We need our own vacuum nozzle for SMT pick-and-place machines, the size that handles ICs with sides of 5 to 12 mm. Assembly lines wear them out and rebuy them all year, so plan on 10,000 a year at a making cost of about €12 each. One should last at least three months on a busy line, in dust and traces of flux, with a weekly ultrasonic wash in alcohol.

It has to hold an IC with at least 0.6 N at -60 kPa. Some machines pull -80 kPa, and the tip mustn't change height when the vacuum comes on. Leave at least 1.8 mm² open for air all the way through. The head can overshoot by 1.5 mm, so the tip must give that much without pressing on the IC with more than 2.5 N, and a worse crash mustn't ruin it. The tip's centre must stay within 0.05 mm of the shank's axis, and twist between tip and shank mustn't shift any lead of a 12 mm IC by more than 0.1 mm. Keep it under 4 g, dark and matt for the camera, and able to drain static to the spindle.

The holder is fixed. Measured from the nose, the shank tapers from 3.6 to 6.0 mm diameter over 6.6 mm, then runs straight to 7.5. A ball groove follows, with a 4.6 mm root from 8.2 to 8.9, back to 6.0 mm at 10.0. Nothing on the shank may exceed 6.0 mm. Vacuum comes in through the middle of the nose. The changer catches a plain round disc of 9 to 10 mm and should pull the nozzle out with no more than 15 N; clipping in takes up to 15 N too. Nose to tip has to be 23 to 27 mm.

**Design reasoning**

**What the tip has to do at -60 and at -80 kPa**

The weakest vacuum sets the cup's opening. At -60 kPa a 3.5 mm opening holds 9.6 mm² × 0.06 = 0.58 N, which is too little. I take 4.0 mm: 12.6 mm² × 0.06 = 0.75 N. A 5 mm IC still covers it with 0.5 mm to spare on each side.

The strongest vacuum sets the spring. With an IC on the cup, suction pulls the moving tip into the shank over the area of its sliding stem. The spring must beat that pull at rest, or the height shifts in front of the camera. So the stem should be thin, yet it must carry the air.

**Where the give comes from**

A rubber cup could supply both cushion and seal, but it shortens when the vacuum comes on. I choose a rigid metal cup on a stem that slides in the shank against a coil spring.

The spring could sit in the bore behind the stem. There it could be only about 3.0 mm outside, and with 0.3 mm wire it would need 13 active coils for the same softness. With closed ends that is 4.8 mm solid and 6.8 mm at rest, which leaves about 1.15 mm of sealing bore below the cross pin's slots. Placed outside, between the shank's collar and the tip's flange, the spring is 4.3 mm across with 4 active coils, and the seal below the slots is 4.65 mm long at rest.

**Stem, passage and spring as one sum**

The air passage is 2.2 mm. The stem is 3.186 mm, which leaves walls of 0.49 mm. Suction on it at -80 kPa is 8.0 mm² × 0.08 = 0.64 N. A 4.0 mm stem would be pulled with 1.0 N.

The spring's rate is 70,000 × 0.3⁴ / (8 × 4.0³ × 4) = 0.28 N/mm. Compressed from 8.0 to 4.4 mm it gives 1.0 N at rest, 0.36 N more than the suction. After the full 2.0 mm stroke it gives 1.55 N at 2.4 mm long. Six coils with closed, unground ends are solid at about 2.1 mm, so it never binds. The wire then bears about 640 MPa (8 × 1.55 × 4.0 / (π × 0.3³), plus a tenth for curvature), against about 750 allowed.

**Sealing a slide that has only 0.36 N to spare**

An O-ring on the stem would take its friction out of that margin, and it would wear. I use the fit itself as the seal: a ground stem in a honed 3.2 mm bore, paired to 0.012 to 0.016 mm of play. It runs dry, because grease gathers dust.

The same fit centres the cup. The stem is guided over 9.2 mm at rest, and the rim stands 26.0 mm from the nose. At the loosest pairing the rim can lean 0.029 mm each way.

**One pin as stop, key and keeper**

A 1.5 mm pin is pressed through both walls of the stem and rides in two slots in the collar. It stops the tip at rest, keeps it from turning and holds the nozzle together. Using one plain turned piece for three jobs serves the cost aim.

Two close slots would have to line up with each other and with the cross hole, or the slide would bind. So only one is a key, 1.53 mm wide. The other is 1.7 mm wide and serves only as a stop. The cup can turn by (0.015 + 0.008) / 2.6 = 0.009 rad each way, which is 0.075 mm at the corner of a 12 mm IC.

The pin crosses the air passage. At full thickness it would leave only 0.8 mm² open. A waist of 0.6 mm diameter leaves two windows, each 0.8 mm wide, with 2.1 mm² together. If one end of the pin takes the whole 15 N pull, the waist sees about 12 N·mm, or 12 / 0.021 = 570 MPa, well within hardened tool steel.

In a crash the stem's end meets a step in the bore after 2.0 mm. The pin still has 0.4 mm of slot left, so neither pin nor spring takes the blow.

**Cup and flange in one piece**

The cup is 6.2 mm outside. Its outer edge is rounded by 0.3 mm, leaving a flat sealing ring from 4.0 to 5.6 mm diameter. The flange is a plain disc, 9.8 × 0.6 mm. A pull of 15 N on its edge all round bends it at the root with 4.2 N·mm per mm, or 6 × 4.2 / 0.6² = 70 MPa.

A separate ceramic tip would wear well, but it adds a joint that can run out, and more grinding. Making the whole plunger in carbide brings the nozzle to about 4.3 g (189 mm³ × 14.5 mg for the plunger, 1.6 g for the rest). Hardened stainless 420 in one piece keeps the total near 3 g, resists the wash and conducts.

**Making 10,000 a year**

Nearly everything is round, so bar turning suits it and needs no moulds.

- **Body:** 42CrMo4, turned, slotted, nitrided, honed, ground on the taper and blackened. Nitriding hardly moves the key slot, so it needs no grinding. The hone needs a run-out, so the last 0.5 mm of the bore stays as drilled at 3.0 mm. The stem's tapered end clears it.
- **Plunger:** 420, turned from 10 mm bar in two set-ups, hardened, blasted matt, ground on the stem and blackened. The cross hole is wire-cut after hardening and the rim is lapped before blackening.
- **Guide pin:** O1 drill rod, turned, hardened, ground centreless and graded to its hole. Both ends are alike.
- **Spring:** hard-drawn stainless wire, coiled with closed ends and stress relieved.

Only bar, drill rod and wire are bought in.

**Putting it together**

1. Match stems to bores and pins to cross holes.
2. Stand the body nose down and drop the spring into its recess.
3. Pass the stem through the spring into the bore.
4. Hold the plunger down and turn it until the cross hole shows in the slots.
5. Press the pin in through a guide bush, to a depth stop.
6. Cycle the tip, then check length, force, run-out and leakage.

**Check against the brief**

- Holding force, 0.6 N at -60 kPa: met, 0.75 N.
- Steady height at -80 kPa: met, 1.0 N of spring against 0.64 N.
- Open air section, 1.8 mm²: met, 2.1 mm² at the pin.
- Give of 1.5 mm at 2.5 N or less: met for slow contact, 2.0 mm and 1.55 N. The impact of a fast head is to be tested.
- Surviving a crash: to be tested; the metal stop acts before pin or spring run out of travel.
- Tip within 0.05 mm of the axis: to be tested. Play uses 0.029 mm and grinding errors share the rest.
- Lead shift from twist, 0.1 mm: met at the drawn sizes, 0.075 mm; the key slot must be gauged.
- Mass under 4 g: met, about 3 g.
- Length and disc: met, 26.0 mm and 9.8 mm.
- Shank sizes: met as drawn, but the pin's slots cut into the groove's far flank from 9.25 mm up; taper and groove are to be gauged in a real holder.
- Dark, matt tip: met by blasting and black oxide, except that glare from the lapped rim is to be tested; the disc hides the bright spring from a camera facing the tip.
- Static path: to be tested; every piece is metal, but the contacts are blackened.
- Clipping in with 15 N: met; the stem's end carries it on 1.9 mm², or 8 MPa.
- Pull-out within 15 N: to be tested. It depends on the holder's ball force, which isn't given, and on friction at the balls.
- Three months' life, with dust, flux and the weekly wash: to be tested.
- €12: not costed. The one-piece plunger, the single pin, the one close slot and the absence of seals serve it.

Two trade-offs remain. The cup overhangs a 5 mm IC by 0.6 mm on each side, so tall neighbours need that room. The pressed pin strains the thin stem wall: I estimate 950 MPa at the hole's edge, still to be tested. That is why pins are graded, and why the stem is relieved to 3.15 mm there, so that the swelling stays off the bore.

design.py (build123d, millimetres) builds the pieces and their assembly, and ends with product, the parts list, where each made piece names the folder of its shop programs. Its other words: bodies: what moves as one, the first standing still; joins: how the copies of a body hold; joints: a tree, each at 0 in the pose drawn; stops: copies that meet at the end of a range; springs: their two ends; order: each copy with the way it comes from, and how far; show: about six seconds of the product at work; stands: false if it is held, hung or bolted down; mounted: what a wall, door or bench holds; part_of: the larger machine; yearly: how many are made in a year; spec: the ratings, loads, sizes and flows of such a product.

FILE: design.py
"""Sprung vacuum nozzle for a pick-and-place machine, for ICs of 5 to 12 mm. It stands cup up; in use the cup points down."""

import math

from build123d import *


EDGE_BREAK = 0.1
CORNER_ROUND = 0.25  # inside corners of ball groove and neck
PASSAGE_D = 2.2  # air way through plunger and body
STROKE = 2.0

# Guide pin, through both walls of the stem. Its waist leaves 2.1 mm2 of the air way open
PIN_D = 1.5
PIN_L = 5.5
PIN_LEAD = 0.15  # at both ends of both lands
LEAD_ANGLE = 15
WAIST_D = 0.6
WAIST_L = 1.7
WAIST_ROUND = 0.5
PIN_Z = 12.4

# Body, heights from its nose. Taper and groove are the machine maker's own form
BODY_D = 6.0
BODY_L = 14.5
NOSE_D = 3.6
NOSE_ROUND = 0.5
TAPER_TOP = 6.6
LAND_TOP = 7.5
ROOT_D = 4.6
ROOT_BOTTOM = 8.2
ROOT_TOP = 8.9
COLLAR_BOTTOM = 10.0
RECESS_D = 4.7
RECESS_DEPTH = 0.6
BORE_D = 3.2
BORE_LEAD = 0.1
FOOT_D = 3.0  # the bore's end, left as drilled
FOOT_H = 0.5
SLOT_W = PIN_D + 0.03  # a running fit, which keys the cup to the shank
FAR_SLOT_W = 1.7  # only a stop: its flanks stand clear, so that the pin can't bind between two keys
SLOT_L = 3.9
SLOT_CHAMFER = 0.25

# Plunger, heights from the underside of its flange
FLANGE_Z = 18.3  # over the body's nose, at rest
FLANGE_D = 9.8
FLANGE_T = 0.6
NECK_D = 3.5
CUP_D = 6.2
CUP_BOTTOM = 4.5
CUP_TOP = 7.7
CUP_ROUND = 1.0
RIM_ROUND = 0.3
MOUTH_D = 4.0
MOUTH_DEPTH = 2.0
SPIGOT_D = 3.55  # centres the spring
SPIGOT_H = 0.5
SPIGOT_LEAD = 0.3
STEM_D = BORE_D - 0.014  # the sliding fit is the vacuum seal: stems are paired with bores within 0.002 after blackening
STEM_L = 15.0  # covers the slots over the whole stroke
PILOT_D = 2.7  # the stem's tapered end finds the bore and stays clear of the hone's run-out
PILOT_L = 1.3
PIN_HOLE_D = PIN_D - 0.005  # a light press for the thin hard wall: finished pins are graded to their holes within 0.001
RELIEF_D = 3.15  # keeps the swell round the pressed pin off the bore
RELIEF_W = 1.8

# Spring: 1.0 N at rest and 1.55 N at full stroke, against 0.64 N of suction on the stem at -80 kPa
WIRE_D = 0.3
SPRING_D = 4.3
ACTIVE_COILS = 4
FREE_LENGTH = 8.0

SEAT_Z = BODY_L - RECESS_DEPTH
STOP_Z = FLANGE_Z - STEM_L - STROKE
SLOT_Z = PIN_Z + (PIN_D - SLOT_L) / 2  # its middle; at rest the pin bears on its outer end
PIN_HOLE_Z = PIN_Z - FLANGE_Z
FITTED_LENGTH = FLANGE_Z - SEAT_Z
PIN_END_D = PIN_D - 2 * PIN_LEAD * math.tan(math.radians(LEAD_ANGLE))
ON_BASE = (Align.CENTER, Align.CENTER, Align.MIN)


def corner(sketch, d, z):
    """The corner of a half section at diameter d and height z."""
    return sketch.vertices().sort_by_distance((d / 2, z))[0]


def make_body():
    with BuildPart() as body:
        with BuildSketch(Plane.XZ) as half:
            Polygon((0, 0), (NOSE_D / 2, 0), (BODY_D / 2, TAPER_TOP), (BODY_D / 2, LAND_TOP),  # taper and land
                    (ROOT_D / 2, ROOT_BOTTOM), (ROOT_D / 2, ROOT_TOP),  # ball groove
                    (BODY_D / 2, COLLAR_BOTTOM), (BODY_D / 2, BODY_L), (0, BODY_L), align=None)  # collar
            fillet(corner(half, NOSE_D, 0), NOSE_ROUND)
            fillet([corner(half, ROOT_D, z) for z in (ROOT_BOTTOM, ROOT_TOP)], CORNER_ROUND)
            chamfer(corner(half, BODY_D, BODY_L), EDGE_BREAK)
        revolve(axis=Axis.Z)
        # Spring recess and guide bore; the step to the vacuum port ends the stroke
        with Locations((0, 0, BODY_L)):
            CounterBoreHole(BORE_D / 2, RECESS_D / 2, RECESS_DEPTH, BODY_L - STOP_Z - FOOT_H)
        with Locations((0, 0, SEAT_Z)):
            CounterSinkHole(FOOT_D / 2, BORE_D / 2 + BORE_LEAD, SEAT_Z - STOP_Z, counter_sink_angle=90)
        with Locations(-Plane.XY):
            CounterSinkHole(PASSAGE_D / 2, PASSAGE_D / 2 + EDGE_BREAK, counter_sink_angle=90)
        for side, width in ((Plane.XZ, SLOT_W), (-Plane.XZ, FAR_SLOT_W)):
            crest = Plane((0, 0, SLOT_Z), x_dir=(0, 0, 1), z_dir=side.z_dir).offset(BODY_D / 2)
            with BuildSketch(crest):
                SlotOverall(SLOT_L, width)
            extrude(amount=-BODY_D / 2, mode=Mode.SUBTRACT)
            with BuildSketch(crest.offset(-SLOT_CHAMFER)):  # the chamfer runs out on the groove's flank
                SlotOverall(SLOT_L, width)
            extrude(amount=2 * SLOT_CHAMFER, taper=-45, mode=Mode.SUBTRACT)
    return body.part


def make_plunger():
    with BuildPart() as plunger:
        with BuildSketch(Plane.XZ) as half:
            Polygon((0, -STEM_L), (PILOT_D / 2, -STEM_L), (STEM_D / 2, PILOT_L - STEM_L),  # pilot
                    (STEM_D / 2, -SPIGOT_H - SPIGOT_LEAD),  # stem
                    (SPIGOT_D / 2, -SPIGOT_H), (SPIGOT_D / 2, 0),  # spigot
                    (FLANGE_D / 2, 0), (FLANGE_D / 2, FLANGE_T),  # flange
                    (NECK_D / 2, FLANGE_T), (NECK_D / 2, CUP_BOTTOM),  # neck
                    (CUP_D / 2, CUP_BOTTOM), (CUP_D / 2, CUP_TOP), (0, CUP_TOP), align=None)  # cup
            chamfer([corner(half, FLANGE_D, z) for z in (0, FLANGE_T)], EDGE_BREAK)
            fillet([corner(half, NECK_D, z) for z in (FLANGE_T, CUP_BOTTOM)], CORNER_ROUND)
            fillet(corner(half, CUP_D, CUP_BOTTOM), CUP_ROUND)
            fillet(corner(half, CUP_D, CUP_TOP), RIM_ROUND)
            with Locations((RELIEF_D / 2, PIN_HOLE_Z)):
                Rectangle(STEM_D, RELIEF_W, align=(Align.MIN, Align.CENTER), mode=Mode.SUBTRACT)
        revolve(axis=Axis.Z)
        with Locations((0, 0, CUP_TOP)):
            CounterBoreHole(PASSAGE_D / 2, MOUTH_D / 2, MOUTH_DEPTH)
        with Locations(Plane.XZ * Pos(0, PIN_HOLE_Z)):
            Hole(PIN_HOLE_D / 2)
    return plunger.part


def make_spring():
    with BuildPart() as spring:  # the coil's envelope as fitted
        Cylinder(SPRING_D / 2, FITTED_LENGTH, align=ON_BASE)
        Hole(SPRING_D / 2 - WIRE_D)
    return spring.part


def make_guide_pin():
    with BuildPart() as pin:
        with BuildSketch(Plane.XZ):
            Polygon((0, 0), (PIN_END_D / 2, 0), (PIN_END_D / 2, WAIST_L / 2),
                    (PIN_D / 2, WAIST_L / 2 + PIN_LEAD), (PIN_D / 2, PIN_L / 2 - PIN_LEAD),  # land
                    (PIN_END_D / 2, PIN_L / 2), (0, PIN_L / 2), align=None)
            mirror(about=Plane.XZ)
            with Locations((WAIST_D / 2, 0)):
                RectangleRounded(PIN_D, WAIST_L, WAIST_ROUND, align=(Align.MIN, Align.CENTER), mode=Mode.SUBTRACT)
        revolve(axis=Axis.Z)
    return pin.part


if __name__ == "__main__":
    assembly = Compound(children=[
        Location((0, 0, 0)) * make_body(),  # Body-1
        Location((0, 0, SEAT_Z)) * make_spring(),  # Spring-1
        Location((0, 0, FLANGE_Z)) * make_plunger(),  # Plunger-1
        Location((0, 0, PIN_Z), (90, 0, 0)) * make_guide_pin(),  # Guide pin-1
    ])

product = {
    "name": "SMT pick-and-place nozzle",
    "yearly": 10000,
    "part_of": "pick-and-place machine",
    "stands": False,
    "mounted": ["Body-1"],
    "pieces": {
        "Body": {"folder": "body", "material": "alloy steel 42CrMo4", "finish": "blackened steel"},
        "Plunger": {"folder": "plunger", "material": "stainless steel 420", "finish": "matt black oxide"},
        "Spring": {"folder": "spring", "material": "stainless steel 304", "finish": "stainless steel"},  # hard-drawn spring wire 1.4310
        "Guide pin": {"folder": "guide_pin", "material": "tool steel O1", "finish": "blackened steel"},
    },
    "bodies": {"shank": ["Body-1"], "tip": ["Plunger-1", "Guide pin-1"]},
    "joins": [["Guide pin-1", "Plunger-1", "press"]],
    # At rest the slots' round ends centre the pin; off that stop the key slot holds the cup within half a degree
    "joints": [{"name": "cushion", "type": "slide", "on": "shank", "moves": "tip", "at": [0, 0, PIN_Z], "axis": [0, 0, -1], "range": [0, STROKE]}],
    "stops": [{"joint": "cushion", "at": 0, "between": ["Guide pin-1", "Body-1"]},
              {"joint": "cushion", "at": STROKE, "between": ["Plunger-1", "Body-1"]}],
    "springs": [{"copy": "Spring-1", "from": ["shank", [0, 0, SEAT_Z]], "to": ["tip", [0, 0, FLANGE_Z]]}],
    "order": [{"put": ["Body-1"]},
              {"put": ["Spring-1"], "from": [0, 0, 1], "travel": 5},
              {"put": ["Plunger-1"], "from": [0, 0, 1], "travel": 18},
              # A fixture holds the plunger down and guides the pin in a bush; the punch has a depth stop
              {"put": ["Guide pin-1"], "from": [0, -1, 0], "travel": 9}],
    "show": [{"move": {"cushion": STROKE / 2}, "seconds": 1.2}, {"move": {"cushion": 0}, "seconds": 1.2},
             {"move": {"cushion": STROKE}, "seconds": 1.8}, {"move": {"cushion": 0}, "seconds": 1.8}],
    "spec": {
        "size": [FLANGE_D, FLANGE_D, FLANGE_Z + CUP_TOP],
        "grams": 3,
        "mates": [["Body-1", "taper shank 6 with ball groove", [0, 0, 0], [0, 0, -1]],
                  ["Plunger-1", "pickup rim 6.2 x 4", [0, 0, FLANGE_Z + CUP_TOP], [0, 0, 1]]],
        "vacuum": ["Body-1", "Plunger-1", "Guide pin-1"],
        "mbar": 200,
        "range_c": [15, 40],
        "flows": [{"of": "air", "bar": -0.8, "in": [0, 0, FLANGE_Z + CUP_TOP - 0.5], "out": [0, 0, 0.5], "bore": 1.6}],  # by area: two windows 0.8 wide at the pin
        "loads": [{"joint": "cushion", "newtons": 15},  # clipping in
                  {"on": "Plunger-1", "newtons": 15, "way": [0, 0, 1], "at": [0, 0, FLANGE_Z]}],  # pulling out
    },
}
